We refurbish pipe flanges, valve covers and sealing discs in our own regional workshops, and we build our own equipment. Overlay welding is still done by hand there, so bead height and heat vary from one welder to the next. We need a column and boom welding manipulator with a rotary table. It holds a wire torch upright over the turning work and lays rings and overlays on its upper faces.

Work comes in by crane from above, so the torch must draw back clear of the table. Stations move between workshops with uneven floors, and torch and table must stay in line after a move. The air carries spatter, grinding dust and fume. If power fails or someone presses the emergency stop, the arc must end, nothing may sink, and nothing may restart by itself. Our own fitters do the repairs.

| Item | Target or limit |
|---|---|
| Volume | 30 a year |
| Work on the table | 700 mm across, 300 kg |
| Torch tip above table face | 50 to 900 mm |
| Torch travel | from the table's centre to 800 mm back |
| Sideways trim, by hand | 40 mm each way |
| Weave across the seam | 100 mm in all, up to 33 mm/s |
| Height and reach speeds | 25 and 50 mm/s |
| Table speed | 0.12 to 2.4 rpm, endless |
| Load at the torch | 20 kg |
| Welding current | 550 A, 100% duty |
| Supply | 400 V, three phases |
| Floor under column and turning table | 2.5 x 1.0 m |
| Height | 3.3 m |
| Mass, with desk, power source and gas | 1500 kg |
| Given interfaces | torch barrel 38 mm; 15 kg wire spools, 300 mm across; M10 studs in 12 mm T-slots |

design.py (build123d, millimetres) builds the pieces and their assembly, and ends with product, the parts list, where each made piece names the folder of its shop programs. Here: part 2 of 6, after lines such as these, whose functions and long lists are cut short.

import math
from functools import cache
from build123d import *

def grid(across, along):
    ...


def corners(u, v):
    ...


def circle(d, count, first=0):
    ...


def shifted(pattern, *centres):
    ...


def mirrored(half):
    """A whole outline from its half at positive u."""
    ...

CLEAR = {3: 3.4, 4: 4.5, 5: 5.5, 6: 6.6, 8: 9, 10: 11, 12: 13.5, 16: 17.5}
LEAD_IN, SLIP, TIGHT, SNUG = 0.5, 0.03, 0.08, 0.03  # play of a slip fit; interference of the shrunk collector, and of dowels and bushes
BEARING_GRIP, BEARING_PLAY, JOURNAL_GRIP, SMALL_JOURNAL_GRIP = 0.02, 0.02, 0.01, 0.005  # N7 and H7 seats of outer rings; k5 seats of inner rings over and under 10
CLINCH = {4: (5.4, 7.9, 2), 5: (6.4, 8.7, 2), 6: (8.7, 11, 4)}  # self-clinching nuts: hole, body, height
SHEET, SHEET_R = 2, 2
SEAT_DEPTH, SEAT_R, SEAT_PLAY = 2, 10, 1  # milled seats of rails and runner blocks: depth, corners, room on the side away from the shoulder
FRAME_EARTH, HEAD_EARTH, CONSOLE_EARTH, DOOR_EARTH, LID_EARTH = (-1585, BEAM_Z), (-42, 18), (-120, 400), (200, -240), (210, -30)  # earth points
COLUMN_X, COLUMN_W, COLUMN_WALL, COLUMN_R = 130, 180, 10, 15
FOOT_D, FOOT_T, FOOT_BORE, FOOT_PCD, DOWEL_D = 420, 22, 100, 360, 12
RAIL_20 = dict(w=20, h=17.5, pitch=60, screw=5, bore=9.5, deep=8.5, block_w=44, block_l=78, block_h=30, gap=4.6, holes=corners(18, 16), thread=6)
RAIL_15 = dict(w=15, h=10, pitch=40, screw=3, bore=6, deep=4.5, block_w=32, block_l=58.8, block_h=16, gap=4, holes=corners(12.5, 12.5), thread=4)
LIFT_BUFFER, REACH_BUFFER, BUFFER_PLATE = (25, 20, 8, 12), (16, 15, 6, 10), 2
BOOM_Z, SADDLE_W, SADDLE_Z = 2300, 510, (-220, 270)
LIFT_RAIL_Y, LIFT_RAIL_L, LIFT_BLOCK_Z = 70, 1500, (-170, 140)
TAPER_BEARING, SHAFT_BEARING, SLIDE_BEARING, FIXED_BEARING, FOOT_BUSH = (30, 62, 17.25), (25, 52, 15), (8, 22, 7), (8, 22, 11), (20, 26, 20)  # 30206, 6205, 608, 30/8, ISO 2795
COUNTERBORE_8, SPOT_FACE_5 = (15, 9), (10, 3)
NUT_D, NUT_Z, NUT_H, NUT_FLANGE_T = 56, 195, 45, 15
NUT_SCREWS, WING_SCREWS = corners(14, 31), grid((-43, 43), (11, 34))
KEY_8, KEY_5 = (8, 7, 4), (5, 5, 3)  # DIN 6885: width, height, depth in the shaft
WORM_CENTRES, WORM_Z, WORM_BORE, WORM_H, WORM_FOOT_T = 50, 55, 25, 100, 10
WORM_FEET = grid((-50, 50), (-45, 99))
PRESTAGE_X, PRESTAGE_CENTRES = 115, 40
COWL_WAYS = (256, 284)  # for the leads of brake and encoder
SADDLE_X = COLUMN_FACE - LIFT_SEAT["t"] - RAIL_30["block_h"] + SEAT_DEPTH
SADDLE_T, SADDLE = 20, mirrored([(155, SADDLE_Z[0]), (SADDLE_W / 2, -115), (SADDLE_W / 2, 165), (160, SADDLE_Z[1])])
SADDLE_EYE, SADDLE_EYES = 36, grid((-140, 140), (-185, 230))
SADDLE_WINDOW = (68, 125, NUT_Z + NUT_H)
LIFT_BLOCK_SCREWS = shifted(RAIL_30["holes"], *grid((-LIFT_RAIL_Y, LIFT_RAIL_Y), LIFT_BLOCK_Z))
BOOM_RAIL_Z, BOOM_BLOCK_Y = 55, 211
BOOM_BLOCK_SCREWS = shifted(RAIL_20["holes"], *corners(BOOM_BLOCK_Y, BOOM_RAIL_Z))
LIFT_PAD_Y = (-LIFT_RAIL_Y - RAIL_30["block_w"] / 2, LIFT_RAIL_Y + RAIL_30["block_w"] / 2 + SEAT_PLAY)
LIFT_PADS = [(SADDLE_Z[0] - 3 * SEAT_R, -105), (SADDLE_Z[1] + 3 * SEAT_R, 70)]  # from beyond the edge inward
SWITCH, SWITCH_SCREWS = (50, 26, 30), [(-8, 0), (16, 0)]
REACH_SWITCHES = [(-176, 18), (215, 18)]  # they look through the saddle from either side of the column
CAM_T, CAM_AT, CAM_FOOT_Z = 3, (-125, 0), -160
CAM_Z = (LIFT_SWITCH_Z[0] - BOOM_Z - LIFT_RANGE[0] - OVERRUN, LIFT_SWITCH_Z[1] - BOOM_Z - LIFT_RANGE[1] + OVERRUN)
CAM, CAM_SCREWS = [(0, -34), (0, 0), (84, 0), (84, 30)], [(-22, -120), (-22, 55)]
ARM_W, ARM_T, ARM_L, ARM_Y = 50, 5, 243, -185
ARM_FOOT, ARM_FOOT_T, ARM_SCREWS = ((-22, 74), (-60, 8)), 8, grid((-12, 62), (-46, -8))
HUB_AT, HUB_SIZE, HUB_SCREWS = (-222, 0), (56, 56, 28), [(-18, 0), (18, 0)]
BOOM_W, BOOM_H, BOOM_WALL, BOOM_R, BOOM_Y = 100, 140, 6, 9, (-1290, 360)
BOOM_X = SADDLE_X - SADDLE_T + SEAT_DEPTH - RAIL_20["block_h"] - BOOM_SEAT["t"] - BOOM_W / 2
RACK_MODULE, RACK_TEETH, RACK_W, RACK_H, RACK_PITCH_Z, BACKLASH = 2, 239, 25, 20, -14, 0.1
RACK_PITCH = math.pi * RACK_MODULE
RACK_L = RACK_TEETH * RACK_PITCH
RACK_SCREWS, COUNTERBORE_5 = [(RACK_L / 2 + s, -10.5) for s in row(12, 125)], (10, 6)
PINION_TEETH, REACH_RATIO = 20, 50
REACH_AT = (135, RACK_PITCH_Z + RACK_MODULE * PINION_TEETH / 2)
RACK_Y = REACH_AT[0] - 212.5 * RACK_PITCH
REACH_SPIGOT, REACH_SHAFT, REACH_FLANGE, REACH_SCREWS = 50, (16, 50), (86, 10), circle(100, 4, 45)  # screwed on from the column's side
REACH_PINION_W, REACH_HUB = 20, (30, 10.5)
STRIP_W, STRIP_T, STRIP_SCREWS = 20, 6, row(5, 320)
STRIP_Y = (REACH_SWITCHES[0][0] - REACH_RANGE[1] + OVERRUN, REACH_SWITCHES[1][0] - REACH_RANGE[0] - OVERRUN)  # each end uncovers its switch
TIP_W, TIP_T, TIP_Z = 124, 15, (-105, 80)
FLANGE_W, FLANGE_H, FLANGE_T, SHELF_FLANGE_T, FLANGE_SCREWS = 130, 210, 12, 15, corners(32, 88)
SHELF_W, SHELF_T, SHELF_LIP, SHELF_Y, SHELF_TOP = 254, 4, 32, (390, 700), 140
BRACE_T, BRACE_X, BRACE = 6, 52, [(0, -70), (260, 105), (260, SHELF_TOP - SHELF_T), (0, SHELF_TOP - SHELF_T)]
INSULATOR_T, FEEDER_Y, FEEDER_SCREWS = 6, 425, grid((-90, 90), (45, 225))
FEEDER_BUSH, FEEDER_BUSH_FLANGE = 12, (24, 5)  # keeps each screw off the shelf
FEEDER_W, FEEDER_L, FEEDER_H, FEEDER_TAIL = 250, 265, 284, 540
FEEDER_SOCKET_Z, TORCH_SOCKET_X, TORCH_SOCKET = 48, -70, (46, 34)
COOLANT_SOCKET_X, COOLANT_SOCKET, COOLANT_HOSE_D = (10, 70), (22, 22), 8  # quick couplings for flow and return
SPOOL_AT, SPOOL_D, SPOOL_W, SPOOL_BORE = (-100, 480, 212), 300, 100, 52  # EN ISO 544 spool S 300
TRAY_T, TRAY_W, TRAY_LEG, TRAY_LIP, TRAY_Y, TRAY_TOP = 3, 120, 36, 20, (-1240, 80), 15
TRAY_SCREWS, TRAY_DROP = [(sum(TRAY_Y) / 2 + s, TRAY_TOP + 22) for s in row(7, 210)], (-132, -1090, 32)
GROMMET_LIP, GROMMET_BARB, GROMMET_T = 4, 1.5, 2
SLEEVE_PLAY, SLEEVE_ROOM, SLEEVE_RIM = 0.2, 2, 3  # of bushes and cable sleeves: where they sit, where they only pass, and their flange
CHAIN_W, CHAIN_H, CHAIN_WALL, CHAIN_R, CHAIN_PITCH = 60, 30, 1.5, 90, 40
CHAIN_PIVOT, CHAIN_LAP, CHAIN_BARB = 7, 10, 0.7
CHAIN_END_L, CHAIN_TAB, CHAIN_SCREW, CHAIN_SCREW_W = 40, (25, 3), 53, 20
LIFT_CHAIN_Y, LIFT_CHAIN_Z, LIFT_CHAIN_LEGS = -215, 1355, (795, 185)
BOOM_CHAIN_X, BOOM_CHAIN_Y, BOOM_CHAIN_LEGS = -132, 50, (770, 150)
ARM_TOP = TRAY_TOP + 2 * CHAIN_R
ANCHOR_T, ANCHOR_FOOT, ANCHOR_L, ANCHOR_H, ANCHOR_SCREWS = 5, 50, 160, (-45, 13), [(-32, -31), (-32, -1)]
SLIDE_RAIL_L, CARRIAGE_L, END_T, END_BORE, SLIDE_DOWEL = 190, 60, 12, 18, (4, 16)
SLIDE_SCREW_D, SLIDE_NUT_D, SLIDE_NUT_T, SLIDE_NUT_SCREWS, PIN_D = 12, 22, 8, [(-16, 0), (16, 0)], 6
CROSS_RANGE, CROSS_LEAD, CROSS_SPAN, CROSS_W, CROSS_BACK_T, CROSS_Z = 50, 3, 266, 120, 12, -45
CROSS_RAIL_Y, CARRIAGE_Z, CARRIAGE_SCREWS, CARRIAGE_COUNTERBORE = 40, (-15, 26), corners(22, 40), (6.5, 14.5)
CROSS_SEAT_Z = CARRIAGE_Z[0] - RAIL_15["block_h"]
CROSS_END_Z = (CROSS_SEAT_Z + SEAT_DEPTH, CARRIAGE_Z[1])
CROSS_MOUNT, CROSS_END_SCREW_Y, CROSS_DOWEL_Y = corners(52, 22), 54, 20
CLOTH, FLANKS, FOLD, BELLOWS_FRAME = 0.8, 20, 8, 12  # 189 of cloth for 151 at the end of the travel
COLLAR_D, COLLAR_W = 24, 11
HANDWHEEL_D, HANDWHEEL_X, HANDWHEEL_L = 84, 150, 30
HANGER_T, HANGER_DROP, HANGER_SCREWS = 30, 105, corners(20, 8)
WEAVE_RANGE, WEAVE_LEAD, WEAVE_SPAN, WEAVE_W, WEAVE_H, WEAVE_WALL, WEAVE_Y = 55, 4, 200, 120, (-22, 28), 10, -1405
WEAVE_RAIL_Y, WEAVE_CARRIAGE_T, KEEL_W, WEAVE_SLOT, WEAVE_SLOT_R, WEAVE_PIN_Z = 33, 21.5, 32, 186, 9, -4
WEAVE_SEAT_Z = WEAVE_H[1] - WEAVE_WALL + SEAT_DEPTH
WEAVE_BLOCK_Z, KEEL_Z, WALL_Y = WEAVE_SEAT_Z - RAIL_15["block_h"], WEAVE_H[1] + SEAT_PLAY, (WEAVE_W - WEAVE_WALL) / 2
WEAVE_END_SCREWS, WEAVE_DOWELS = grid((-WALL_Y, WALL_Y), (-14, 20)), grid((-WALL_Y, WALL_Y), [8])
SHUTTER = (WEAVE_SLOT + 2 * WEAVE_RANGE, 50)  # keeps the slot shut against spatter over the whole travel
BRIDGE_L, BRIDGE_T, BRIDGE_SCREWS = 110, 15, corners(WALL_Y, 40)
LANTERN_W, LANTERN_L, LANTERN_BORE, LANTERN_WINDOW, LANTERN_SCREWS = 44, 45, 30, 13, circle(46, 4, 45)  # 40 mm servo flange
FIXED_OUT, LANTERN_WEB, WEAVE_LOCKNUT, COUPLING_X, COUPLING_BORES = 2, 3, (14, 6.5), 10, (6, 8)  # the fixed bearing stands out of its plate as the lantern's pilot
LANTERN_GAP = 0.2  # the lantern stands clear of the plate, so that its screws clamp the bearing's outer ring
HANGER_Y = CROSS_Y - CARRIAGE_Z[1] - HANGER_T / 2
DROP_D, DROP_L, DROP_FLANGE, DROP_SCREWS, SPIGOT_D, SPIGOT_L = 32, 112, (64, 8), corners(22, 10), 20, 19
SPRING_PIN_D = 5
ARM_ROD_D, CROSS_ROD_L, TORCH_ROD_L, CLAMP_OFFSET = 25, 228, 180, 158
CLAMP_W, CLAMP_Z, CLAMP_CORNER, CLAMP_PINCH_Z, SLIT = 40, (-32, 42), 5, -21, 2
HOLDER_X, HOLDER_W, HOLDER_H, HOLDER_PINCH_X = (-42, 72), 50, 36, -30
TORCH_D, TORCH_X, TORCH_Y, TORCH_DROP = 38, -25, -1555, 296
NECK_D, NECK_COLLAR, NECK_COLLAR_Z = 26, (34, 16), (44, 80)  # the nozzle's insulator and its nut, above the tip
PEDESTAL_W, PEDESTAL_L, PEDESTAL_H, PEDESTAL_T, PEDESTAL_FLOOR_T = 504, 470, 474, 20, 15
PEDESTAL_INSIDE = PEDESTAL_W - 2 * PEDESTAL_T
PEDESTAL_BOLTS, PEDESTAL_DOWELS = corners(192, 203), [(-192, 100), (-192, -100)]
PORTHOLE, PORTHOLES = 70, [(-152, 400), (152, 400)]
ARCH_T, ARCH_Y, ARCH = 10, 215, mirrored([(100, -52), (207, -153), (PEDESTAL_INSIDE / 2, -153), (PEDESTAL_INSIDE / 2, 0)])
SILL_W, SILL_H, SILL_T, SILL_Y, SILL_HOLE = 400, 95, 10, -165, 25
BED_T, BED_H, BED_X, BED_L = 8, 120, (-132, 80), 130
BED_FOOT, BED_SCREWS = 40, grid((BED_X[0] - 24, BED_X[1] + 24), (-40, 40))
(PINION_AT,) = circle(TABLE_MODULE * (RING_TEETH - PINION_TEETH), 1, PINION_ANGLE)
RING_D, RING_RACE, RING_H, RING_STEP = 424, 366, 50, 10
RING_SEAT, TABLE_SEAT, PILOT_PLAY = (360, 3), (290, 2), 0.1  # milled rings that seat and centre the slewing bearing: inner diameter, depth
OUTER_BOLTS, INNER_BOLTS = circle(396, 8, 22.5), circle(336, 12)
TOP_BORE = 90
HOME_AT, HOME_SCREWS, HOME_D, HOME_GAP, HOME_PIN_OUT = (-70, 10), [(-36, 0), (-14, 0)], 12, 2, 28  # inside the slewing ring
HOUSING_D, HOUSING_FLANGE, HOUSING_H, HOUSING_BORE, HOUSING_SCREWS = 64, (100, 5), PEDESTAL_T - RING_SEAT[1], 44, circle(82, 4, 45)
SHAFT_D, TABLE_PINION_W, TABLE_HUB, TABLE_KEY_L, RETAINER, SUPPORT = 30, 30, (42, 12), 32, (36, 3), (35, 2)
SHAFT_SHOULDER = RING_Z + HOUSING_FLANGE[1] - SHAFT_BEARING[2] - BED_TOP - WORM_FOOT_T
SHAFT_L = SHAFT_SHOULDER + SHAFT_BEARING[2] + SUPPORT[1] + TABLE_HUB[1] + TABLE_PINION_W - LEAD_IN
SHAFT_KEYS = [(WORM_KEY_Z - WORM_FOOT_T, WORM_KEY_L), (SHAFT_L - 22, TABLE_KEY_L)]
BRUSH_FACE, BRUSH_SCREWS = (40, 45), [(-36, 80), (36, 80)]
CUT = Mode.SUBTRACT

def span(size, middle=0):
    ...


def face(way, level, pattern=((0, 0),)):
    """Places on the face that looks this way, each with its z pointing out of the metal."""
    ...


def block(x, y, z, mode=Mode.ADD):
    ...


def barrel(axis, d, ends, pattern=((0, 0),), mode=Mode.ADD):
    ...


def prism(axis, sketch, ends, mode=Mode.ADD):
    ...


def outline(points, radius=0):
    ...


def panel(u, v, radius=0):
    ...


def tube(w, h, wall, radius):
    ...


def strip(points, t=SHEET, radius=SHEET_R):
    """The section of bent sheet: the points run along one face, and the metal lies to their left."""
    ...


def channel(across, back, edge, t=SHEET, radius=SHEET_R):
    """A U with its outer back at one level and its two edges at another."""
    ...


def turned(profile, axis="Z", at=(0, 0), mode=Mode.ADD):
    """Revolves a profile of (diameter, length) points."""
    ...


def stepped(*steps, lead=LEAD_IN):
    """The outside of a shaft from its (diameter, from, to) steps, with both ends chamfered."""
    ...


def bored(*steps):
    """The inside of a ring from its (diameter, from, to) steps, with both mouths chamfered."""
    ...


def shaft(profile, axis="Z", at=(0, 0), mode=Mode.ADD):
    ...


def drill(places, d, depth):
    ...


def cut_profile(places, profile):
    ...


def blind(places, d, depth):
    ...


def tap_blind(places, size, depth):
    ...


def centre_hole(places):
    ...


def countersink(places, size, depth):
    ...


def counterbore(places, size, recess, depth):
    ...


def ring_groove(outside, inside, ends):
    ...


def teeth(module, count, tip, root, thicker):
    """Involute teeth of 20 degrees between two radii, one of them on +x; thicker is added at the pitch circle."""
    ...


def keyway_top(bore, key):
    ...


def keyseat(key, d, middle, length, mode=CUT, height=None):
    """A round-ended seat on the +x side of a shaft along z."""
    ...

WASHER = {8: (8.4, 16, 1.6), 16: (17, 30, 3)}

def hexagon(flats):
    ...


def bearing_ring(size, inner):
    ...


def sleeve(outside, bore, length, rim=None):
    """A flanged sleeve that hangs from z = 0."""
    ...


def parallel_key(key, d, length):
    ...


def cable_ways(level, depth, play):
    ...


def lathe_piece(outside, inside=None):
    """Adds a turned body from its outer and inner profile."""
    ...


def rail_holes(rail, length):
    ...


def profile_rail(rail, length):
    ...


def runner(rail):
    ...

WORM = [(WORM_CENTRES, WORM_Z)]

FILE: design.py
def worm_case():
    """Adds the case of a size 50 gearbox: output along z, worm along x, input flange toward +x."""
    prism("Z", panel(span(130), (-60, 112), 10), (0, WORM_FOOT_T))
    shaft([(104, WORM_FOOT_T), (104, 24), (116, 28), (116, 82), (104, 86), (104, WORM_H - 6), (70, WORM_H - 6), (70, WORM_H)])
    prism("X", panel(span(72, WORM_CENTRES), span(80, WORM_Z), 14), span(136))
    barrel("X", 88, (-73, -68), WORM)  # the worm's bearing cover, with its boss and screw heads
    barrel("X", 50, (-78, -73), WORM)
    barrel("X", 10, (-78, -73), shifted(circle(72, 6), *WORM))
    barrel("X", 108, (68, 80), WORM)
    barrel("Z", 42.1, (0, WORM_H), mode=CUT)
    barrel("Z", 100, span(44, WORM_Z), mode=CUT)
    barrel("X", 36, span(80), WORM, CUT)
    barrel("X", 15.1, (-62, 80), WORM, CUT)
    drill(face("+Z", WORM_FOOT_T, WORM_FEET), CLEAR[8], WORM_FOOT_T)


def worm_wheel():
    with BuildPart() as part:
        barrel("Z", 42, (WORM_FOOT_T, WORM_H))
        barrel("Z", 76, span(22, WORM_Z))
        barrel("Z", 56, span(43.9, WORM_Z))  # shoulders against the case's bearings
        barrel("Z", WORM_BORE, (0, WORM_H), mode=CUT)
        block((0, keyway_top(WORM_BORE, KEY_8)), span(KEY_8[0]), (0, WORM_H), CUT)
    return part.part


def make_lift_gearbox():
    with BuildPart() as part:
        worm_case()
    return part.part


def make_lift_wheel():
    return worm_wheel()


def make_lift_stator():
    with BuildPart() as part:
        barrel("X", 112, (80, 236), WORM)
        with Locations(face("+X", 158, WORM)[0]):
            with PolarLocations(57, 20):
                Box(12, 4, 132)
        prism("Z", panel((104, 196), span(88, WORM_CENTRES), 10), (WORM_Z + 45, WORM_Z + 96))
        prism("Z", panel((116, 184), span(64, WORM_CENTRES), 8), (WORM_Z + 96, WORM_Z + 106))
        shaft([(15.1, 80), (15.1, 92), (92, 92), (92, 112), (61, 112), (61, 204), (92, 204), (92, 224), (15.1, 224), (15.1, 236)], "X", WORM[0], CUT)
    return part.part


def make_lift_rotor():
    with BuildPart() as part:
        shaft(stepped((15, -60, -28), (23, -28, 28), (15, 28, 112), (60, 112, 204), (15, 204, 300)), "X", WORM[0])
    return part.part


def make_lift_brake():
    with BuildPart() as part:
        turned([(15.1, 236), (96, 236), (96, 244), (90, 244), (90, 272), (15.1, 272)], "X", WORM[0])
    return part.part


def make_lift_encoder():
    with BuildPart() as part:
        turned([(15.1, 272), (58, 272), (58, 308), (0, 308), (0, 301), (15.1, 301)], "X", WORM[0])
    return part.part


def make_lift_cowl():
    with BuildPart() as part:
        turned([(112, 226), (128, 226), (128, 298), (102, 326), (0, 326), (0, 324), (100, 324), (124, 297), (124, 232), (112, 232)], "X", WORM[0])
        barrel("Y", 10, (WORM_CENTRES - 70, WORM_CENTRES), grid(COWL_WAYS, [WORM_Z]), CUT)
    return part.part


def servo_stator(size, start, length, axis="X", at=(0, 0)):
    """Adds a servo's case along an axis, with its bore for the rotor."""
    prism(axis, panel(span(size, at[0]), span(size, at[1]), size / 8), (start, start + length))
    shaft([(12.1, start), (12.1, start + 12), (size / 2 + 1, start + 12), (size / 2 + 1, start + length - 12), (12.1, start + length - 12), (12.1, start + length)], axis, at, CUT)


def servo_encoder(size, start, axis="X", at=(0, 0)):
    """Adds the encoder cap, with a socket on top for each of the two leads."""
    prism(axis, panel(span(size - 2, at[0]), span(size - 2, at[1]), size / 5), (start, start + 28))
    barrel(axis, 12.1, (start, start + 14), [at], CUT)
    for side in (-1, 1):
        prism(axis, panel(span(12, at[0] + side * 8), (at[1] + size / 2 - 2, at[1] + size / 2 + 12), 2), (start + 4, start + 24))


# ---------------------------------------------------------------- saddle
def chain_screws(centre, level):
    return grid((centre - CHAIN_SCREW_W, centre + CHAIN_SCREW_W), [level])


def seat_lanes(width, apart):
    """Two milled lanes: in the first, rail or block lies against a shoulder; in the second it is free to follow."""
    return [(-apart - width / 2 - SEAT_PLAY, -apart + width / 2), span(width + 2 * SEAT_PLAY, apart)]


BOOM_PADS = seat_lanes(RAIL_20["block_w"], BOOM_RAIL_Z)
LIFT_BUFFERS = [place for way, z in zip(("-Z", "+Z"), SADDLE_Z) for place in face(way, z, grid([-SADDLE_T / 2], (LIFT_RAIL_Y, -LIFT_RAIL_Y)))]
REACH_BUFFERS = [place for way, y in zip(("-Y", "+Y"), span(SADDLE_W)) for place in face(way, y, grid([-SADDLE_T / 2], (BOOM_RAIL_Z, -BOOM_RAIL_Z)))]


def saddle_plan():
    with BuildSketch() as sketch:
        add(outline(SADDLE, 10))
        add(panel(span(SADDLE_WINDOW[0]), SADDLE_WINDOW[1:], 3), mode=CUT)
        with Locations(*SADDLE_EYES):
            Circle(SADDLE_EYE / 2, mode=CUT)
    return sketch.sketch


def make_saddle():
    inner, outer = ("+X", 0), ("-X", -SADDLE_T)
    with BuildPart() as part:
        prism("X", saddle_plan(), (-SADDLE_T, 0))
        for levels in LIFT_PADS:
            prism("X", panel(LIFT_PAD_Y, sorted(levels), SEAT_R), (-SEAT_DEPTH, 0), CUT)
        for levels in BOOM_PADS:
            block((-SADDLE_T, SEAT_DEPTH - SADDLE_T), span(SADDLE_W), levels, CUT)
        counterbore(face(*outer, LIFT_BLOCK_SCREWS), 8, COUNTERBORE_8, SADDLE_T)
        counterbore(face(*inner, BOOM_BLOCK_SCREWS), 5, SPOT_FACE_5, SADDLE_T)
        drill(face(*outer, shifted(WING_SCREWS, (0, NUT_Z))), CLEAR[8], SADDLE_T)
        drill(face(*outer, [REACH_AT]), REACH_SPIGOT, SADDLE_T)
        drill(face(*inner, REACH_SWITCHES), HOME_D + 1, SADDLE_T)
        drill(face(*inner, shifted([(v, u) for u, v in HOME_SCREWS], *REACH_SWITCHES) + shifted(HUB_SCREWS, HUB_AT)), 4, SADDLE_T)
        drill(face(*inner, shifted(CAM_SCREWS, CAM_AT) + shifted(ARM_SCREWS, (ARM_Y, ARM_TOP)) + shifted(REACH_SCREWS, REACH_AT)), 6, SADDLE_T)
        drill(face(*inner, chain_screws(LIFT_CHAIN_Y, LIFT_CHAIN_Z + LIFT_CHAIN_LEGS[0] + CHAIN_SCREW - BOOM_Z)), 5, SADDLE_T)
        for places, (_, _, stud, length) in ((LIFT_BUFFERS, LIFT_BUFFER), (REACH_BUFFERS, REACH_BUFFER)):
            tap_blind(places, stud, length + 2)
    return part.part


def make_lift_cam():
    with BuildPart() as part:
        prism("Z", strip([(x + CAM_T, y) for x, y in CAM], CAM_T, CAM_T), CAM_Z)
        block((0, 2 * CAM_T), (CAM[0][1], CAM_T), (CAM_Z[0], CAM_FOOT_Z), CUT)  # clear of the saddle's eye
        drill(face("+X", CAM_T, CAM_SCREWS), CLEAR[6], CAM_T)
    return part.part


def make_arm_foot():
    with BuildPart() as part:
        prism("X", panel(*ARM_FOOT, 4), (-ARM_FOOT_T, 0))
        drill(face("+X", 0, ARM_SCREWS), CLEAR[6], ARM_FOOT_T)
    return part.part


def arm_screws():
    return chain_screws(BOOM_X + BOOM_CHAIN_X - SADDLE_X + SADDLE_T + ARM_FOOT_T, BOOM_CHAIN_Y - BOOM_CHAIN_LEGS[1] - CHAIN_SCREW - ARM_Y)


def make_chain_arm():
    with BuildPart() as part:
        prism("X", outline([(0, 0), (0, -ARM_W), (ARM_T, -ARM_W), (ARM_T, -ARM_T), (ARM_W, -ARM_T), (ARM_W, 0)]), (-ARM_L, 0))
        drill(face("+Z", 0, arm_screws()), 5, ARM_T)
    return part.part


def make_chain_anchor():
    with BuildPart() as part:
        prism("Z", strip([(ANCHOR_T, -ANCHOR_L), (ANCHOR_T, 0), (-ANCHOR_FOOT, 0)], ANCHOR_T, ANCHOR_T), ANCHOR_H)
        drill(face("+Y", 0, ANCHOR_SCREWS), CLEAR[6], ANCHOR_T)
        drill(face("-X", 0, chain_screws(LIFT_CHAIN_Y + COLUMN_W / 2, 0)), 5, ANCHOR_T)
    return part.part


def make_lift_switch():
    length, width, height = SWITCH
    with BuildPart() as part:
        prism("Z", panel(span(length), span(width), 2), (0, height))
        barrel("X", 18, (-length / 2 - 3, 0), [(0, height / 2)])
        barrel("X", 14, (0, length / 2 + 24), [(0, height / 2)])
        counterbore(face("+Z", height, SWITCH_SCREWS), 4, (8, height - 20), height)
    return part.part


def barrel_switch(reach):
    """Its block is screwed to the near face of a plate, and its barrel looks through."""
    with BuildPart() as part:
        prism("Z", panel((-44, 10), span(26), 2), (-20, 0))
        barrel("Z", HOME_D, (-26, reach - HOME_GAP))
        drill(face("+Z", 0, HOME_SCREWS), CLEAR[4], 20)
    return part.part


def make_reach_switch():
    return barrel_switch(SADDLE_X - BOOM_X - BOOM_W / 2 - STRIP_T)


def make_sensor_hub():
    with BuildPart() as part:
        prism("X", panel(span(HUB_SIZE[0]), span(HUB_SIZE[1]), 5), (0, HUB_SIZE[2]))
        barrel("X", 14, (0, HUB_SIZE[2] + 10), [(0, -18), (0, 0), (0, 18)])
        counterbore(face("+X", HUB_SIZE[2], HUB_SCREWS), 4, (8, HUB_SIZE[2] - 20), HUB_SIZE[2])
    return part.part


def make_reach_gearbox():
    with BuildPart() as part:
        shaft(stepped((REACH_SPIGOT - SLIP, -5, 0), (60, 0, 100)), "X")
        prism("X", panel(span(REACH_FLANGE[0]), span(REACH_FLANGE[0]), 6), (0, REACH_FLANGE[1]))
        prism("X", panel(span(62), span(62), 4), (76, 100))
        shaft([(16.1, -5), (16.1, 22), (48, 22), (48, 70), (12.1, 70), (12.1, 100)], "X", mode=CUT)
        drill(face("-X", 0, REACH_SCREWS), CLEAR[6], REACH_FLANGE[1])
    return part.part


def make_reach_carrier():
    with BuildPart() as part:
        shaft(stepped((REACH_SHAFT[0] - SLIP, -REACH_SHAFT[1], 24), (46, 24, 36)))
        barrel("Z", 16, (36, 66), circle(29, 3))
        keyseat(KEY_5, REACH_SHAFT[0], -REACH_SHAFT[1] + 16, 25)
    return part.part


def make_reach_stator():
    with BuildPart() as part:
        servo_stator(60, 100, 82)
    return part.part


def make_reach_rotor():
    with BuildPart() as part:
        shaft(stepped((12, 38, 114), (30, 114, 168), (12, 168, 194)), "X")
    return part.part


def make_reach_encoder():
    with BuildPart() as part:
        servo_encoder(60, 182)
    return part.part


def make_reach_key():
    return parallel_key(KEY_5, REACH_SHAFT[0], 25)


def pinion_profile(module, width, hub, bore):
    """The blank: teeth from z = 0, then the hub."""
    tip, end = module * (PINION_TEETH + 2), width + hub[1]
    return [(tip, 0), (tip, width), (hub[0], width), (hub[0], end - LEAD_IN), (hub[0] - 2 * LEAD_IN, end)], bored((bore, 0, end))


def pinion(module, width, hub, bore, key):
    """Adds a keyed pinion."""
    pitch = module * PINION_TEETH / 2
    prism("Z", teeth(module, PINION_TEETH, pitch + module, pitch - 1.25 * module, -BACKLASH), (0, width))
    outside, inside = pinion_profile(module, width, hub, bore)
    shaft(outside[2:])
    shaft(inside, mode=CUT)
    block((0, keyway_top(bore, key)), span(key[0]), (0, width + hub[1]), CUT)


def make_reach_pinion():
    with BuildPart() as part:
        pinion(RACK_MODULE, REACH_PINION_W, REACH_HUB, REACH_SHAFT[0], KEY_5)
        drill(face("+Y", REACH_HUB[0] / 2, [(0, REACH_PINION_W + REACH_HUB[1] / 2)]), 4, REACH_HUB[0] / 2)
    return part.part


# ---------------------------------------------------------------- boom
def strip_screws():
    return grid([sum(STRIP_Y) / 2 + s for s in STRIP_SCREWS], [REACH_SWITCHES[0][1]])


def make_boom():
    with BuildPart() as part:
        prism("Y", tube(BOOM_W, BOOM_H, BOOM_WALL, BOOM_R), BOOM_Y)
        drill(face("+X", BOOM_W / 2, shifted(RACK_SCREWS, (RACK_Y, RACK_PITCH_Z))), 5, BOOM_WALL)
        drill(face("+X", BOOM_W / 2, strip_screws()), 4, BOOM_WALL)
        drill(face("-X", -BOOM_W / 2, TRAY_SCREWS), 6, BOOM_WALL)
    return part.part


def make_rack():
    """Teeth up, the pitch line on the x axis."""
    lean = math.tan(math.radians(20))
    flank = lambda height: RACK_PITCH / 4 + BACKLASH / 2 + height * lean
    tip, root = RACK_MODULE, -1.25 * RACK_MODULE
    gap = [(-flank(tip), tip), (-flank(root), root), (flank(root), root), (flank(tip), tip)]
    toothed = shifted(gap, *[((k + 0.5) * RACK_PITCH, 0) for k in range(RACK_TEETH)])
    with BuildPart() as part:
        prism("Y", outline([(RACK_L, tip), (RACK_L, tip - RACK_H), (0, tip - RACK_H), (0, tip), *toothed]), (-RACK_W, 0))
        counterbore(face("-Y", -RACK_W, RACK_SCREWS), 5, COUNTERBORE_5, RACK_W)
    return part.part


def make_cam_strip():
    with BuildPart() as part:
        block((0, STRIP_T), span(STRIP_Y[1] - STRIP_Y[0]), span(STRIP_W))
        countersink(face("+X", STRIP_T, grid(STRIP_SCREWS, [0])), 4, STRIP_T)
    return part.part


def make_tip_plate():
    with BuildPart() as part:
        prism("Y", panel(span(TIP_W), TIP_Z, 4), (-TIP_T, 0))
        drill(face("+Y", 0, shifted(CROSS_MOUNT, (0, CROSS_Z))), 6, TIP_T)
    return part.part


def flange(t, hole):
    with BuildPart() as part:
        prism("Y", panel(span(FLANGE_W), span(FLANGE_H), 6), (0, t))
        drill(face("+Y", t, FLANGE_SCREWS), hole, t)
    return part.part


def make_boom_flange():
    return flange(FLANGE_T, CLEAR[10])


def make_shelf_flange():
    return flange(SHELF_FLANGE_T, 10)


def make_brace():
    with BuildPart() as part:
        prism("X", outline(BRACE), span(BRACE_T))
    return part.part


def make_shelf():
    with BuildPart() as part:
        prism("Y", channel(span(SHELF_W), 0, -SHELF_LIP, SHELF_T, SHELF_T), [y - FEEDER_Y for y in SHELF_Y])
        drill(face("+Z", 0, FEEDER_SCREWS), FEEDER_BUSH + SLEEVE_PLAY, SHELF_T)
    return part.part


def make_insulator():
    with BuildPart() as part:
        prism("Z", panel(span(FEEDER_W - 10), (0, FEEDER_L), 5), (0, INSULATOR_T))
        drill(face("+Z", INSULATOR_T, FEEDER_SCREWS), FEEDER_BUSH + SLEEVE_PLAY, INSULATOR_T)
    return part.part


def make_feeder_bush():
    return sleeve(FEEDER_BUSH, WASHER[8][0], SHELF_T + INSULATOR_T - LEAD_IN, FEEDER_BUSH_FLANGE)


def tray_chain_screws():
    return chain_screws(BOOM_CHAIN_X, BOOM_CHAIN_Y - BOOM_CHAIN_LEGS[0] - CHAIN_SCREW)


def make_tray():
    inner, outer, floor = -BOOM_W / 2, -BOOM_W / 2 - TRAY_W, TRAY_TOP - TRAY_T
    with BuildPart() as part:
        prism("Y", strip([(outer, floor + TRAY_LIP), (outer, floor), (inner, floor), (inner, floor + TRAY_LEG)], TRAY_T, TRAY_T), TRAY_Y)
        drill(face("+X", inner, TRAY_SCREWS), CLEAR[6], TRAY_T)
        drill(face("+Z", TRAY_TOP, tray_chain_screws()), CLINCH[5][0], TRAY_T)
        drill(face("+Z", TRAY_TOP, [TRAY_DROP[:2]]), TRAY_DROP[2], TRAY_T)
    return part.part


def make_tray_grommet():
    hole = TRAY_DROP[2]
    bore, rim = hole - 2 * GROMMET_LIP, hole + 2 * GROMMET_LIP
    with BuildPart() as part:
        turned([(bore, GROMMET_T), (rim, GROMMET_T), (rim, 0), (hole, 0), (hole, -TRAY_T), (hole + 2 * GROMMET_BARB, -TRAY_T), (hole, -TRAY_T - GROMMET_T), (bore, -TRAY_T - GROMMET_T)])
    return part.part


def make_feeder():
    x, y, z = SPOOL_AT
    with BuildPart() as part:
        block(span(FEEDER_W), (0, FEEDER_TAIL), (0, 6))
        block(span(FEEDER_W - 4), (0, FEEDER_L), (6, FEEDER_H - 2))
        prism("X", outline([(y - 110, 6), (FEEDER_TAIL, 6), (y + 35, z + 40), (y - 35, z + 40)]), (x + SPOOL_W + 12, x + SPOOL_W + 32))
        shaft([(40, x - 16), (40, x), (SPOOL_BORE - 0.5, x), (SPOOL_BORE - 0.5, x + SPOOL_W), (90, x + SPOOL_W), (90, x + SPOOL_W + 12), (64, x + SPOOL_W + 12), (64, x + SPOOL_W + 70)], "X", (y, z))
        barrel("Y", TORCH_SOCKET[0], (-TORCH_SOCKET[1], 0), [(TORCH_SOCKET_X, FEEDER_SOCKET_Z)])
        barrel("Y", COOLANT_SOCKET[0], (-COOLANT_SOCKET[1], 0), grid(COOLANT_SOCKET_X, [FEEDER_SOCKET_Z]))
        barrel("Y", 44, (FEEDER_TAIL - 50, FEEDER_TAIL + 15), [(70, 62)])  # hose clamp
        block((50, 90), (FEEDER_TAIL - 45, FEEDER_TAIL - 5), (6, 50))
        drill(face("-Z", 0, FEEDER_SCREWS), 8, 14)
    return part.part


def make_feeder_cover():
    with BuildPart() as part:
        prism("Y", panel(span(FEEDER_W), (6, FEEDER_H), 1), (0, FEEDER_L))
        block(span(FEEDER_W - 4), (0, FEEDER_L), (0, FEEDER_H - 2), CUT)
    return part.part


def make_feeder_dials():
    with BuildPart() as part:
        prism("Y", panel(span(180), (110, 262), 5), (-3, 0))
        barrel("Y", 34, (-20, -3), [(-45, 145), (45, 145)])
        barrel("Y", 16, (-12, -3), grid((-60, 0, 60), [192]))
        for x in (-42, 42):
            block(span(62, x), (-3, -1), (216, 248), CUT)
    return part.part


def make_spool():
    rings = [p for d in (90, 160, 230) for p in ((d, 0), (d, 6), (d + 40, 6), (d + 40, 0))]
    with BuildPart() as part:
        turned([(SPOOL_BORE, 0), *rings, (SPOOL_D, 0), (SPOOL_D, 8), (SPOOL_D - 10, 8), (SPOOL_D - 10, SPOOL_W - 8), (SPOOL_D, SPOOL_W - 8), (SPOOL_D, SPOOL_W), (SPOOL_BORE, SPOOL_W)], "X")
    return part.part


def make_spool_nut():
    with BuildPart() as part:
        turned([(40, 0), (74, 0), (74, -8), (60, -20), (0, -20), (0, -17), (40, -17)], "X")
    return part.part


# ---------------------------------------------------------------- cable chains
def loop(height, legs):
    """A U about the origin, open toward +z."""
    inner, outer = CHAIN_R - height / 2, CHAIN_R + height / 2
    with BuildSketch() as sketch:
        Circle(outer)
        Circle(inner, mode=CUT)
        Rectangle(2 * outer, outer, align=(Align.CENTER, Align.MIN), mode=CUT)
        for side, leg in zip((-1, 1), legs):
            with Locations((side * CHAIN_R, leg / 2)):
                Rectangle(height, leg)
    return sketch.sketch


def chain(legs):
    pivots = [Pos(side * CHAIN_R, 0, z) * Rot(0, 90 - 90 * side, 0) for side, leg in zip((-1, 1), legs) for z in range(0, leg - CHAIN_PITCH // 2, CHAIN_PITCH)]
    pivots += [Rot(0, 180 * k / 7, 0) * Pos(CHAIN_R, 0, 0) for k in range(1, 7)]
    with BuildPart() as part:
        prism("Y", loop(CHAIN_H, legs), span(CHAIN_W))
        barrel("Y", CHAIN_PIVOT, span(CHAIN_W), [(side * CHAIN_R, leg - CHAIN_LAP) for side, leg in zip((-1, 1), legs)], CUT)
        prism("Y", loop(CHAIN_H - 2 * CHAIN_WALL, legs), span(CHAIN_W - 2 * CHAIN_WALL), CUT)
        with Locations(*pivots):
            Box(CHAIN_H + 6, CHAIN_W - 6, 18, mode=CUT)
            Cylinder(CHAIN_PIVOT / 2, CHAIN_W, rotation=(90, 0, 0), mode=CUT)
            with Locations((-CHAIN_H / 2, 0, 0)):
                Box(16, CHAIN_W, 5, mode=CUT)
    return part.part


def make_lift_chain():
    return chain(LIFT_CHAIN_LEGS)


def make_boom_chain():
    return chain(BOOM_CHAIN_LEGS)


def make_chain_end():
    """Runs along z from the last link, into whose eyes its two pins snap; its tab is toward -x."""
    with BuildPart() as part:
        block(span(CHAIN_H), span(CHAIN_W), (0, CHAIN_END_L))
        block(span(CHAIN_H - 2 * CHAIN_WALL), span(CHAIN_W - 2 * CHAIN_WALL), (0, CHAIN_END_L), CUT)
        for side in (-1, 1):
            block(span(CHAIN_H - 8), (side * CHAIN_W / 2, side * (CHAIN_W / 2 + CHAIN_WALL)), (-2 * CHAIN_LAP, CHAIN_LAP))
            barrel("Y", CHAIN_PIVOT - 0.2, (side * (CHAIN_W / 2 - CHAIN_BARB), side * CHAIN_W / 2), [(0, -CHAIN_LAP)])
        block((-CHAIN_H / 2, -CHAIN_H / 2 + CHAIN_TAB[1]), span(CHAIN_W), (0, CHAIN_END_L + CHAIN_TAB[0]))
        drill(face("-X", -CHAIN_H / 2, chain_screws(0, CHAIN_SCREW)), CLEAR[5], CHAIN_TAB[1])
    return part.part


# ---------------------------------------------------------------- cross slide and weaver
CROSS_BLOCK_SCREWS, WEAVE_BLOCK_SCREWS = [shifted(RAIL_15["holes"], (0, -y), (0, y)) for y in (CROSS_RAIL_Y, WEAVE_RAIL_Y)]
CROSS_END_SCREWS, CROSS_DOWELS = [corners((CROSS_SPAN + END_T) / 2, y) for y in (CROSS_END_SCREW_Y, CROSS_DOWEL_Y)]
WEAVE_PINS = [(s * (CARRIAGE_L / 2 + WEAVE_RANGE + PIN_D / 2), WEAVE_PIN_Z) for s in (1, -1)]
FIXED_X = END_T + FIXED_OUT - FIXED_BEARING[2]
SLIDE_SEAT = SLIDE_BEARING[1] + BEARING_PLAY  # the outer rings slide in by hand, so that no force goes through the balls


def seat_profile(d, depth):
    return [(d + 2 * LEAD_IN, 0), (d, -LEAD_IN), (d, -depth)]


def slide_rail_holes(y):
    return shifted(rail_holes(RAIL_15, SLIDE_RAIL_L), (0, -y), (0, y))


def make_cross_rail():
    return profile_rail(RAIL_15, SLIDE_RAIL_L)


def make_weave_rail():
    return make_cross_rail()


def make_cross_runner():
    return runner(RAIL_15)


def make_weave_runner():
    return runner(RAIL_15)


def slide_end(width, heights, seat_face, depth):
    """Adds an end plate, with its inner face at x = 0 and a bearing's seat in one face."""
    prism("X", panel(span(width), heights, 1), (0, END_T))
    cut_profile(seat_face, [*seat_profile(SLIDE_SEAT, depth), (END_BORE, -depth), (END_BORE, -END_T)])


def make_cross_end():
    foot = lambda y: face("-Z", CROSS_END_Z[0], grid([END_T / 2], (-y, y)))
    with BuildPart() as part:
        slide_end(CROSS_W, CROSS_END_Z, face("-X", 0), SLIDE_BEARING[2])
        tap_blind(foot(CROSS_END_SCREW_Y), 5, 15)
        blind(foot(CROSS_DOWEL_Y), SLIDE_DOWEL[0] + SLIP, SLIDE_DOWEL[1] / 2 + 2)
    return part.part


def weave_end(seat_face, depth):
    slide_end(WEAVE_W, WEAVE_H, seat_face, depth)
    drill(face("+X", END_T, WEAVE_END_SCREWS), CLEAR[4], END_T)
    drill(face("+X", END_T, WEAVE_DOWELS), SLIDE_DOWEL[0] + SLIP, END_T)


def make_weave_end():
    """Its bearing is free to float."""
    with BuildPart() as part:
        weave_end(face("-X", 0), SLIDE_BEARING[2] + SEAT_PLAY)
    return part.part


def make_weave_motor_end():
    """The lantern clamps the fixed bearing in it."""
    with BuildPart() as part:
        weave_end(face("+X", END_T), END_T - FIXED_X)
        drill(face("+X", END_T, LANTERN_SCREWS), 4, END_T)
    return part.part

def make_cross_back():
    top, length = CROSS_END_Z[0], CROSS_SPAN + 2 * END_T
    with BuildPart() as part:
        prism("Z", panel(span(length), span(CROSS_W), 1), (top - CROSS_BACK_T, top))
        for lane in seat_lanes(RAIL_15["w"], CROSS_RAIL_Y):
            block(span(length), lane, (CROSS_SEAT_Z, top), CUT)
        drill(face("+Z", top, slide_rail_holes(CROSS_RAIL_Y)), RAIL_15["screw"], CROSS_BACK_T)
        drill(face("+Z", top, CROSS_END_SCREWS), CLEAR[5], CROSS_BACK_T)
        drill(face("+Z", top, CROSS_DOWELS), SLIDE_DOWEL[0] - SNUG, CROSS_BACK_T)
        countersink(face("+Z", top, CROSS_MOUNT), 6, CROSS_BACK_T)
    return part.part


def weave_slot():
    return panel(span(WEAVE_SLOT), span(KEEL_W + 2 * SEAT_PLAY), WEAVE_SLOT_R)


def make_weave_body():
    """A trough, open at the top: its floor bears the rails and shields them and the screw from the arc."""
    (top, bottom), floor = WEAVE_H, WEAVE_H[1] - WEAVE_WALL
    with BuildPart() as part:
        block(span(WEAVE_SPAN), span(WEAVE_W), WEAVE_H)
        block(span(WEAVE_SPAN), span(WEAVE_W - 2 * WEAVE_WALL), (top, floor), CUT)
        for lane in seat_lanes(RAIL_15["w"], WEAVE_RAIL_Y):
            block(span(WEAVE_SPAN), lane, (floor, WEAVE_SEAT_Z), CUT)
        prism("Z", weave_slot(), (floor, bottom), CUT)
        drill(face("+Z", bottom, slide_rail_holes(WEAVE_RAIL_Y)), RAIL_15["screw"], WEAVE_WALL)
        tap_blind(face("-Z", top, [(y, x) for x, y in BRIDGE_SCREWS]), 5, 12)
        barrel("Y", PIN_D - SNUG, span(WEAVE_W), WEAVE_PINS, CUT)
        for way, level in zip(("-X", "+X"), span(WEAVE_SPAN)):
            tap_blind(face(way, level, WEAVE_END_SCREWS), 4, 10)
            blind(face(way, level, WEAVE_DOWELS), SLIDE_DOWEL[0] - SNUG, SLIDE_DOWEL[1] / 2 + 1)
    return part.part


def nut_seat():
    cut_profile(face("+X", CARRIAGE_L / 2), seat_profile(SLIDE_NUT_D, CARRIAGE_L))
    tap_blind(face("+X", CARRIAGE_L / 2, SLIDE_NUT_SCREWS), 4, 10)


def make_carriage():
    with BuildPart() as part:
        prism("Z", panel(span(CARRIAGE_L), span(CROSS_W), 1), CARRIAGE_Z)
        nut_seat()
        counterbore(face("+Z", CARRIAGE_Z[1], CROSS_BLOCK_SCREWS), 3, CARRIAGE_COUNTERBORE, CARRIAGE_Z[1] - CARRIAGE_Z[0])
        tap_blind(face("+Z", CARRIAGE_Z[1], CARRIAGE_SCREWS), 6, 17)
    return part.part


def weave_carriage_plan():
    return panel(span(CARRIAGE_L), span(WEAVE_W - 2 * (WEAVE_WALL + SEAT_PLAY)), 1)


def make_weave_carriage():
    """A plate on the runner blocks, with a keel that reaches down between them and through the slot."""
    with BuildPart() as part:
        prism("Z", weave_carriage_plan(), (WEAVE_BLOCK_Z - WEAVE_CARRIAGE_T, WEAVE_BLOCK_Z))
        block(span(CARRIAGE_L), span(KEEL_W), (WEAVE_BLOCK_Z, KEEL_Z))
        nut_seat()
        drill(face("+Z", WEAVE_BLOCK_Z, WEAVE_BLOCK_SCREWS), CLEAR[3], WEAVE_CARRIAGE_T)
        tap_blind(face("+Z", KEEL_Z, DROP_SCREWS), 6, 17)
    return part.part


def make_shutter():
    with BuildPart() as part:
        prism("Z", panel(span(SHUTTER[0]), span(SHUTTER[1]), 4), (0, SHEET))
        drill(face("+Z", SHEET, DROP_SCREWS), CLEAR[6], SHEET)
    return part.part


def make_cross_screw():
    journal, half = SLIDE_BEARING[0] + SMALL_JOURNAL_GRIP, CROSS_SPAN / 2
    with BuildPart() as part:
        shaft(stepped((journal, -half - 9, -half), (SLIDE_SCREW_D, -half, half), (journal, half, half + 9), (SLIDE_BEARING[0], half + 9, HANDWHEEL_X + 20)), "X")
    return part.part


def make_stop_collar():
    """Ends the travel on the screw itself, so that a hand's force stays out of bearings and end plates."""
    with BuildPart() as part:
        turned([*stepped((COLLAR_D, 0, COLLAR_W), lead=0.2), (SLIDE_SCREW_D, COLLAR_W), (SLIDE_SCREW_D, 0)], "X")
        block((0, COLLAR_W), (0, COLLAR_D), span(1.5), CUT)
    return part.part


def make_weave_screw():
    half, plate = WEAVE_SPAN / 2, WEAVE_SPAN / 2 + END_T
    with BuildPart() as part:
        shaft(stepped((SLIDE_BEARING[0] + SMALL_JOURNAL_GRIP, -half - 9, -half), (SLIDE_SCREW_D, -half, half + FIXED_X),
                      (FIXED_BEARING[0], half + FIXED_X, plate + COUPLING_X - 0.5), (COUPLING_BORES[0], plate + COUPLING_X - 0.5, plate + COUPLING_X + 9)), "X")
    return part.part


def make_weave_locknut():
    flats, height = WEAVE_LOCKNUT
    with BuildPart() as part:
        barrel("Z", SLIDE_SCREW_D, (0, 1.5))
        prism("Z", hexagon(flats), (1.5, height))
        drill(face("+Z", height), FIXED_BEARING[0], height)
    return part.part


def slide_nut():
    with BuildPart() as part:
        barrel("X", SLIDE_NUT_D - SLIP, (-30, 0))
        prism("X", panel(span(42), span(26), 8), (0, SLIDE_NUT_T))
        barrel("X", SLIDE_SCREW_D + 0.1, (-30, SLIDE_NUT_T), mode=CUT)
        drill(face("+X", SLIDE_NUT_T, SLIDE_NUT_SCREWS), CLEAR[4], SLIDE_NUT_T)
    return part.part


def make_cross_nut():
    return slide_nut()


def make_weave_nut():
    return slide_nut()


def make_slide_inner_ring():
    return bearing_ring(SLIDE_BEARING, True)


def make_slide_outer_ring():
    return bearing_ring(SLIDE_BEARING, False)


def make_fixed_inner_ring():
    return bearing_ring(FIXED_BEARING, True)


def make_fixed_outer_ring():
    return bearing_ring(FIXED_BEARING, False)


def make_handwheel():
    rim = HANDWHEEL_L
    with BuildPart() as part:
        turned([(8.02, 0), (24, 0), (24, 14), (HANDWHEEL_D - 16, 18), (HANDWHEEL_D - 6, 16), (HANDWHEEL_D, 20), (HANDWHEEL_D, rim - 3), (HANDWHEEL_D - 6, rim), (HANDWHEEL_D - 22, rim), (HANDWHEEL_D - 28, 24), (0, 24), (0, 21), (8.02, 21)], "X")
        shaft([(9, rim - 1), (9, rim + 8), (14, rim + 30), (12, rim + 42)], "X", (HANDWHEEL_D / 2 - 8, 0))
        drill(face("+Z", 12, [(7, 0)]), 4, 12)
    return part.part


def make_bellows():
    """Pleated cloth, open toward the back plate, with a flat frame at each end."""
    start, end, foot, top = CARRIAGE_L / 2, CROSS_SPAN / 2, CROSS_END_Z[0] + 1, CROSS_END_Z[1]
    arch = lambda inset, wide: outline(mirrored([(CROSS_W / 2 - inset, top - inset), (CROSS_W / 2 - inset, foot), (CROSS_W / 2 - inset - wide, foot), (CROSS_W / 2 - inset - wide, top - inset - wide)]))
    with BuildPart() as part:
        loft([Plane.YZ.offset(start + CLOTH + (end - start - 2 * CLOTH) * k / FLANKS) * arch(FOLD * (k % 2), CLOTH).face() for k in range(FLANKS + 1)], ruled=True)
        for ends in ((start, start + CLOTH), (end - CLOTH, end)):
            prism("X", arch(0, BELLOWS_FRAME), ends)
    return part.part


def make_hanger():
    front = CARRIAGE_Z[1]
    with BuildPart() as part:
        prism("Z", panel(span(CARRIAGE_L), (-HANGER_DROP, CROSS_W / 2), 1), (front, front + HANGER_T))
        drill(face("+Z", front + HANGER_T, CARRIAGE_SCREWS), CLEAR[6], HANGER_T)
        tap_blind(face("-Y", -HANGER_DROP, shifted(HANGER_SCREWS, (0, front + HANGER_T / 2))), 6, 17)
    return part.part


def hanger_screws():
    return shifted(HANGER_SCREWS, (0, HANGER_Y - WEAVE_Y))


def make_bridge():
    with BuildPart() as part:
        prism("Z", panel(span(WEAVE_W), span(BRIDGE_L), 2), (0, BRIDGE_T))
        drill(face("-Z", 0, BRIDGE_SCREWS), CLEAR[5], BRIDGE_T)
        countersink(face("-Z", 0, hanger_screws()), 6, BRIDGE_T)
        drill(face("-Z", 0, [HEAD_EARTH]), 5, BRIDGE_T)
    return part.part


def make_lantern():
    """Its two seats are bored from opposite ends; the coupling's bellows takes up the offset between them."""
    recess = FIXED_OUT - LANTERN_GAP
    with BuildPart() as part:
        prism("X", panel(span(LANTERN_W), span(LANTERN_W), 3), (LANTERN_GAP, LANTERN_L))
        cut_profile(face("+X", LANTERN_L), seat_profile(LANTERN_BORE, LANTERN_L - FIXED_OUT - LANTERN_WEB))
        cut_profile(face("-X", LANTERN_GAP), [*seat_profile(SLIDE_SEAT, recess), (END_BORE, -recess), (END_BORE, -recess - LANTERN_WEB)])
        drill(face("+X", LANTERN_L, LANTERN_SCREWS), CLEAR[4], LANTERN_L)
        drill(face("+Z", LANTERN_W / 2, [(COUPLING_X + 4, 0)]), LANTERN_WINDOW, LANTERN_W / 2)  # for the coupling's key
    return part.part


def make_coupling():
    screw, motor = COUPLING_BORES
    with BuildPart() as part:
        turned([*stepped((20, 0, 8), (17, 8, 17), (20, 17, 25)), (motor, 25), (motor, 9.5), (screw, 9.5), (screw, 0)], "X")
    return part.part


def make_weave_stator():
    with BuildPart() as part:
        shaft(stepped((LANTERN_BORE - SLIP, -2.5, 0), (38, 0, 62)), "X")
        prism("X", panel(span(40), span(40), 2), (0, 5))
        shaft([(8.1, -2.5), (8.1, 10), (21, 10), (21, 54), (8.1, 54), (8.1, 62)], "X", mode=CUT)
        drill(face("+X", 5, LANTERN_SCREWS), CLEAR[4], 5)
    return part.part


def make_weave_rotor():
    with BuildPart() as part:
        shaft(stepped((8, -25, 12), (20, 12, 52), (8, 52, 74)), "X")
    return part.part


def make_weave_encoder():
    with BuildPart() as part:
        barrel("X", 38, (62, 90))
        barrel("X", 8.1, (62, 76), mode=CUT)
        barrel("X", 11, (90, 102), [(-9, 0), (9, 0)])
    return part.part


# ---------------------------------------------------------------- torch
def drop_rod_profile():
    return (stepped((DROP_FLANGE[0], 0, DROP_FLANGE[1]), (DROP_D, DROP_FLANGE[1], DROP_L), (SPIGOT_D - SLIP, DROP_L, DROP_L + SPIGOT_L)),)


def make_drop_rod():
    with BuildPart() as part:
        lathe_piece(*drop_rod_profile())
        drill(face("-Z", 0, DROP_SCREWS), CLEAR[6], DROP_FLANGE[1])
        centre_hole(face("+Z", DROP_L + SPIGOT_L))
        barrel("X", SPRING_PIN_D, span(SPIGOT_D), [(0, DROP_L + SPIGOT_L / 2)], CUT)
    return part.part


def arm_rod_profile(length):
    return (stepped((ARM_ROD_D, -length, 0), (SPIGOT_D - SLIP, 0, SPIGOT_L)),)


def arm_rod(length):
    with BuildPart() as part:
        lathe_piece(*arm_rod_profile(length))
        barrel("Y", SPRING_PIN_D, span(SPIGOT_D), [(0, SPIGOT_L / 2)], CUT)
        tap_blind(face("-Z", -length), 8, 16)
    return part.part


def make_cross_rod():
    return arm_rod(CROSS_ROD_L)


def make_torch_rod():
    return arm_rod(TORCH_ROD_L)


def make_rod_clamp():
    """A slit bore along x, and a socket from +z for the rod that carries it."""
    half, (low, high) = CLAMP_W / 2, CLAMP_Z
    with BuildPart() as part:
        prism("X", panel(span(CLAMP_W), CLAMP_Z, CLAMP_CORNER), span(CLAMP_W))
        cut_profile(face("+X", half), seat_profile(ARM_ROD_D + SLIP, CLAMP_W))
        cut_profile(face("+Z", high), seat_profile(SPIGOT_D, SPIGOT_L + 1))
        block(span(CLAMP_W), span(SLIT), (low, 0), CUT)
        drill(face("+Y", half, [(0, CLAMP_PINCH_Z)]), CLEAR[8], half)
        drill(face("+Y", 0, [(0, CLAMP_PINCH_Z)]), 8, half)
        drill(face("+Y", half, [(0, high - SPIGOT_L / 2)]), SPRING_PIN_D, CLAMP_W)
    return part.part


HOLDER_ROD_X = BOOM_X + CLAMP_OFFSET - TORCH_X


def make_torch_holder():
    half = HOLDER_W / 2
    with BuildPart() as part:
        prism("Z", panel(HOLDER_X, span(HOLDER_W), CLAMP_CORNER), span(HOLDER_H))
        cut_profile(face("+Z", HOLDER_H / 2), seat_profile(TORCH_D + SLIP, HOLDER_H))
        cut_profile(face("+Y", half, [(HOLDER_ROD_X, 0)]), seat_profile(SPIGOT_D, SPIGOT_L + 1))
        block((HOLDER_X[0], 0), span(SLIT), span(HOLDER_H), CUT)
        drill(face("+Y", half, [(HOLDER_PINCH_X, 0)]), CLEAR[6], half)
        drill(face("+Y", 0, [(HOLDER_PINCH_X, 0)]), 6, half)
        drill(face("+Z", HOLDER_H / 2, [(HOLDER_ROD_X, half - SPIGOT_L / 2)]), SPRING_PIN_D, HOLDER_H)
    return part.part


def spring_pin(length):
    with BuildPart() as part:
        turned([*stepped((SPRING_PIN_D + SNUG, -length, 0), lead=0.4), (SPRING_PIN_D - 2, 0), (SPRING_PIN_D - 2, -length)])
        block((0, SPRING_PIN_D), span(0.4), (-length, 0), CUT)
    return part.part


def make_clamp_pin():
    return spring_pin(CLAMP_W)


def make_holder_pin():
    return spring_pin(HOLDER_H)


def make_torch_body():
    with BuildPart() as part:
        shaft([(30, -24), (TORCH_D, -20), (TORCH_D, 156), (42, 158), (42, 200), (TORCH_D, 202), (TORCH_D, 250), (26, 350)])
    return part.part


def make_torch_neck():
    tip = -TORCH_DROP
    with BuildPart() as part:
        shaft([(20, tip), (NECK_D, tip + 18), (NECK_D, tip + 62), (22, tip + 62), (22, tip + 70), (NECK_D, tip + 70), (NECK_D, tip + 98), (18, tip + 100), (18, -24)])
        turned([(16, tip), (20, tip + 40), (8, tip + 40), (8, tip + 6), (5, tip + 2), (0, tip + 2), (0, tip)], mode=CUT)  # gas nozzle round the contact tip
    return part.part


def make_torch_collar():
    d, height = NECK_COLLAR
    with BuildPart() as part:
        turned([*stepped((d, 0, height), lead=2), (NECK_D, height), (NECK_D, 0)])
    return part.part


# ---------------------------------------------------------------- pedestal and table
def make_pedestal_side():
    with BuildPart() as part:
        block(span(PEDESTAL_T), span(PEDESTAL_L), (0, PEDESTAL_H - PEDESTAL_T))
        barrel("X", PORTHOLE, span(PEDESTAL_T), PORTHOLES, CUT)
    return part.part


def make_pedestal_floor():
    top, t = ("+Z", PEDESTAL_FLOOR_T), PEDESTAL_FLOOR_T
    with BuildPart() as part:
        block(span(PEDESTAL_INSIDE), span(PEDESTAL_L), (0, t))
        drill(face(*top, PEDESTAL_BOLTS), CLEAR[16], t)
        drill(face(*top, PEDESTAL_DOWELS), DOWEL_D + SLIP, t)
        cable_ways(t, t, SLEEVE_PLAY)
        drill(face(*top, shifted(BED_SCREWS, PINION_AT)), 8, t)
    return part.part


def make_pedestal_top():
    top, t, seats = ("+Z", PEDESTAL_T), PEDESTAL_T, (PEDESTAL_T - RING_SEAT[1], PEDESTAL_T)
    with BuildPart() as part:
        prism("Z", panel(span(PEDESTAL_W), span(PEDESTAL_L), 2), (0, t))
        ring_groove(RING_D + PILOT_PLAY, RING_SEAT[0], seats)
        barrel("Z", HOUSING_FLANGE[0] + 1, seats, [PINION_AT], CUT)
        drill(face(*top), TOP_BORE, t)
        drill(face(*top, [PINION_AT]), HOUSING_D, t)
        drill(face(*top, [HOME_AT]), HOME_D + 1, t)
        drill(face(*top, OUTER_BOLTS), CLEAR[10], t)
        drill(face(*top, shifted(HOME_SCREWS, HOME_AT)), 4, t)
        drill(face(*top, shifted(HOUSING_SCREWS, PINION_AT)), 5, t)
        drill(face(*top, BRUSH_SCREWS + [(x, -y) for x, y in BRUSH_SCREWS]), 6, t)
    return part.part


def make_arch():
    with BuildPart() as part:
        prism("Y", outline(ARCH), (0, ARCH_T))
    return part.part


def make_sill():
    with BuildPart() as part:
        block(span(SILL_W), (0, SILL_T), (0, SILL_H))
        barrel("Y", SILL_HOLE, (0, SILL_T), [(0, SILL_H / 2 + 8)], CUT)
    return part.part


def make_motor_bed():
    """Slides out to the rear, and lets the gearbox down off its shaft."""
    left, right = BED_X[0] + BED_T, BED_X[1] - BED_T
    underside = [(BED_X[0] - BED_FOOT, -BED_H), (left, -BED_H), (left, -BED_T), (right, -BED_T), (right, -BED_H), (BED_X[1] + BED_FOOT, -BED_H)]
    with BuildPart() as part:
        prism("Y", strip(underside, BED_T, 10), span(BED_L))
        drill(face("-Z", -BED_H, BED_SCREWS), CLEAR[8], BED_T)
        drill(face("+Z", 0, [(-y, x) for x, y in WORM_FEET]), 8, BED_T)
    return part.part


PRESTAGE = (PRESTAGE_X, WORM_Z + PRESTAGE_CENTRES)


def make_table_gearbox():
    with BuildPart() as part:
        worm_case()
        barrel("X", 92, (80, 150), WORM)
        prism("Y", panel(span(62, PRESTAGE[0]), span(62, PRESTAGE[1]), 8), (0, 120))
        barrel("X", 15.1, (78, 142), WORM, CUT)
        barrel("X", 76, span(30, PRESTAGE_X), WORM, CUT)
        shaft([(12.1, 8), (12.1, 24), (28, 24), (28, 76), (12.1, 76), (12.1, 120)], "Y", PRESTAGE, CUT)
    return part.part


def make_table_wheel():
    return worm_wheel()


def make_table_worm():
    with BuildPart() as part:
        shaft(stepped((15, -60, -28), (23, -28, 28), (15, 28, PRESTAGE_X - 8), (60, *span(16, PRESTAGE_X)), (15, PRESTAGE_X + 8, 140)), "X", WORM[0])
    return part.part


def make_table_stator():
    with BuildPart() as part:
        servo_stator(60, 120, 102, "Y", PRESTAGE)
    return part.part


def make_table_rotor():
    with BuildPart() as part:
        shaft(stepped((12, 10, 30), (19, 30, 70), (12, 70, 134), (30, 134, 208), (12, 208, 234)), "Y", PRESTAGE)
    return part.part


def make_table_encoder():
    with BuildPart() as part:
        servo_encoder(60, 222, "Y", PRESTAGE)
    return part.part


def shaft_housing_profile():
    """Drawn upside down: the bearing lies flush with the flange."""
    low, seat = -HOUSING_FLANGE[1], SHAFT_BEARING[2] - HOUSING_FLANGE[1]
    return stepped((HOUSING_FLANGE[0], low, 0), (HOUSING_D - PILOT_PLAY, 0, HOUSING_H)), bored((SHAFT_BEARING[1] - BEARING_GRIP, low, seat), (HOUSING_BORE, seat, HOUSING_H))


def make_shaft_housing():
    with BuildPart() as part:
        lathe_piece(*shaft_housing_profile())
        countersink(face("-Z", -HOUSING_FLANGE[1], HOUSING_SCREWS), 5, HOUSING_FLANGE[1])
    return part.part


def pinion_shaft_profile():
    body, journal = WORM_H - WORM_FOOT_T + 2, SHAFT_SHOULDER + SHAFT_BEARING[2]
    return (stepped((WORM_BORE - SLIP, 0, body), (SHAFT_D, body, SHAFT_SHOULDER), (SHAFT_BEARING[0] + JOURNAL_GRIP, SHAFT_SHOULDER, journal),
                    (SHAFT_BEARING[0] - SLIP, journal, SHAFT_L)),)


def make_pinion_shaft():
    with BuildPart() as part:
        lathe_piece(*pinion_shaft_profile())
        for middle, length in SHAFT_KEYS:
            keyseat(KEY_8, WORM_BORE, middle, length)
        tap_blind(face("+Z", SHAFT_L), 8, 16)
        centre_hole(face("-Z", 0))
    return part.part


def make_shaft_inner_ring():
    return bearing_ring(SHAFT_BEARING, True)


def make_shaft_outer_ring():
    return bearing_ring(SHAFT_BEARING, False)


def make_pinion_key():
    return parallel_key(KEY_8, WORM_BORE, TABLE_KEY_L)
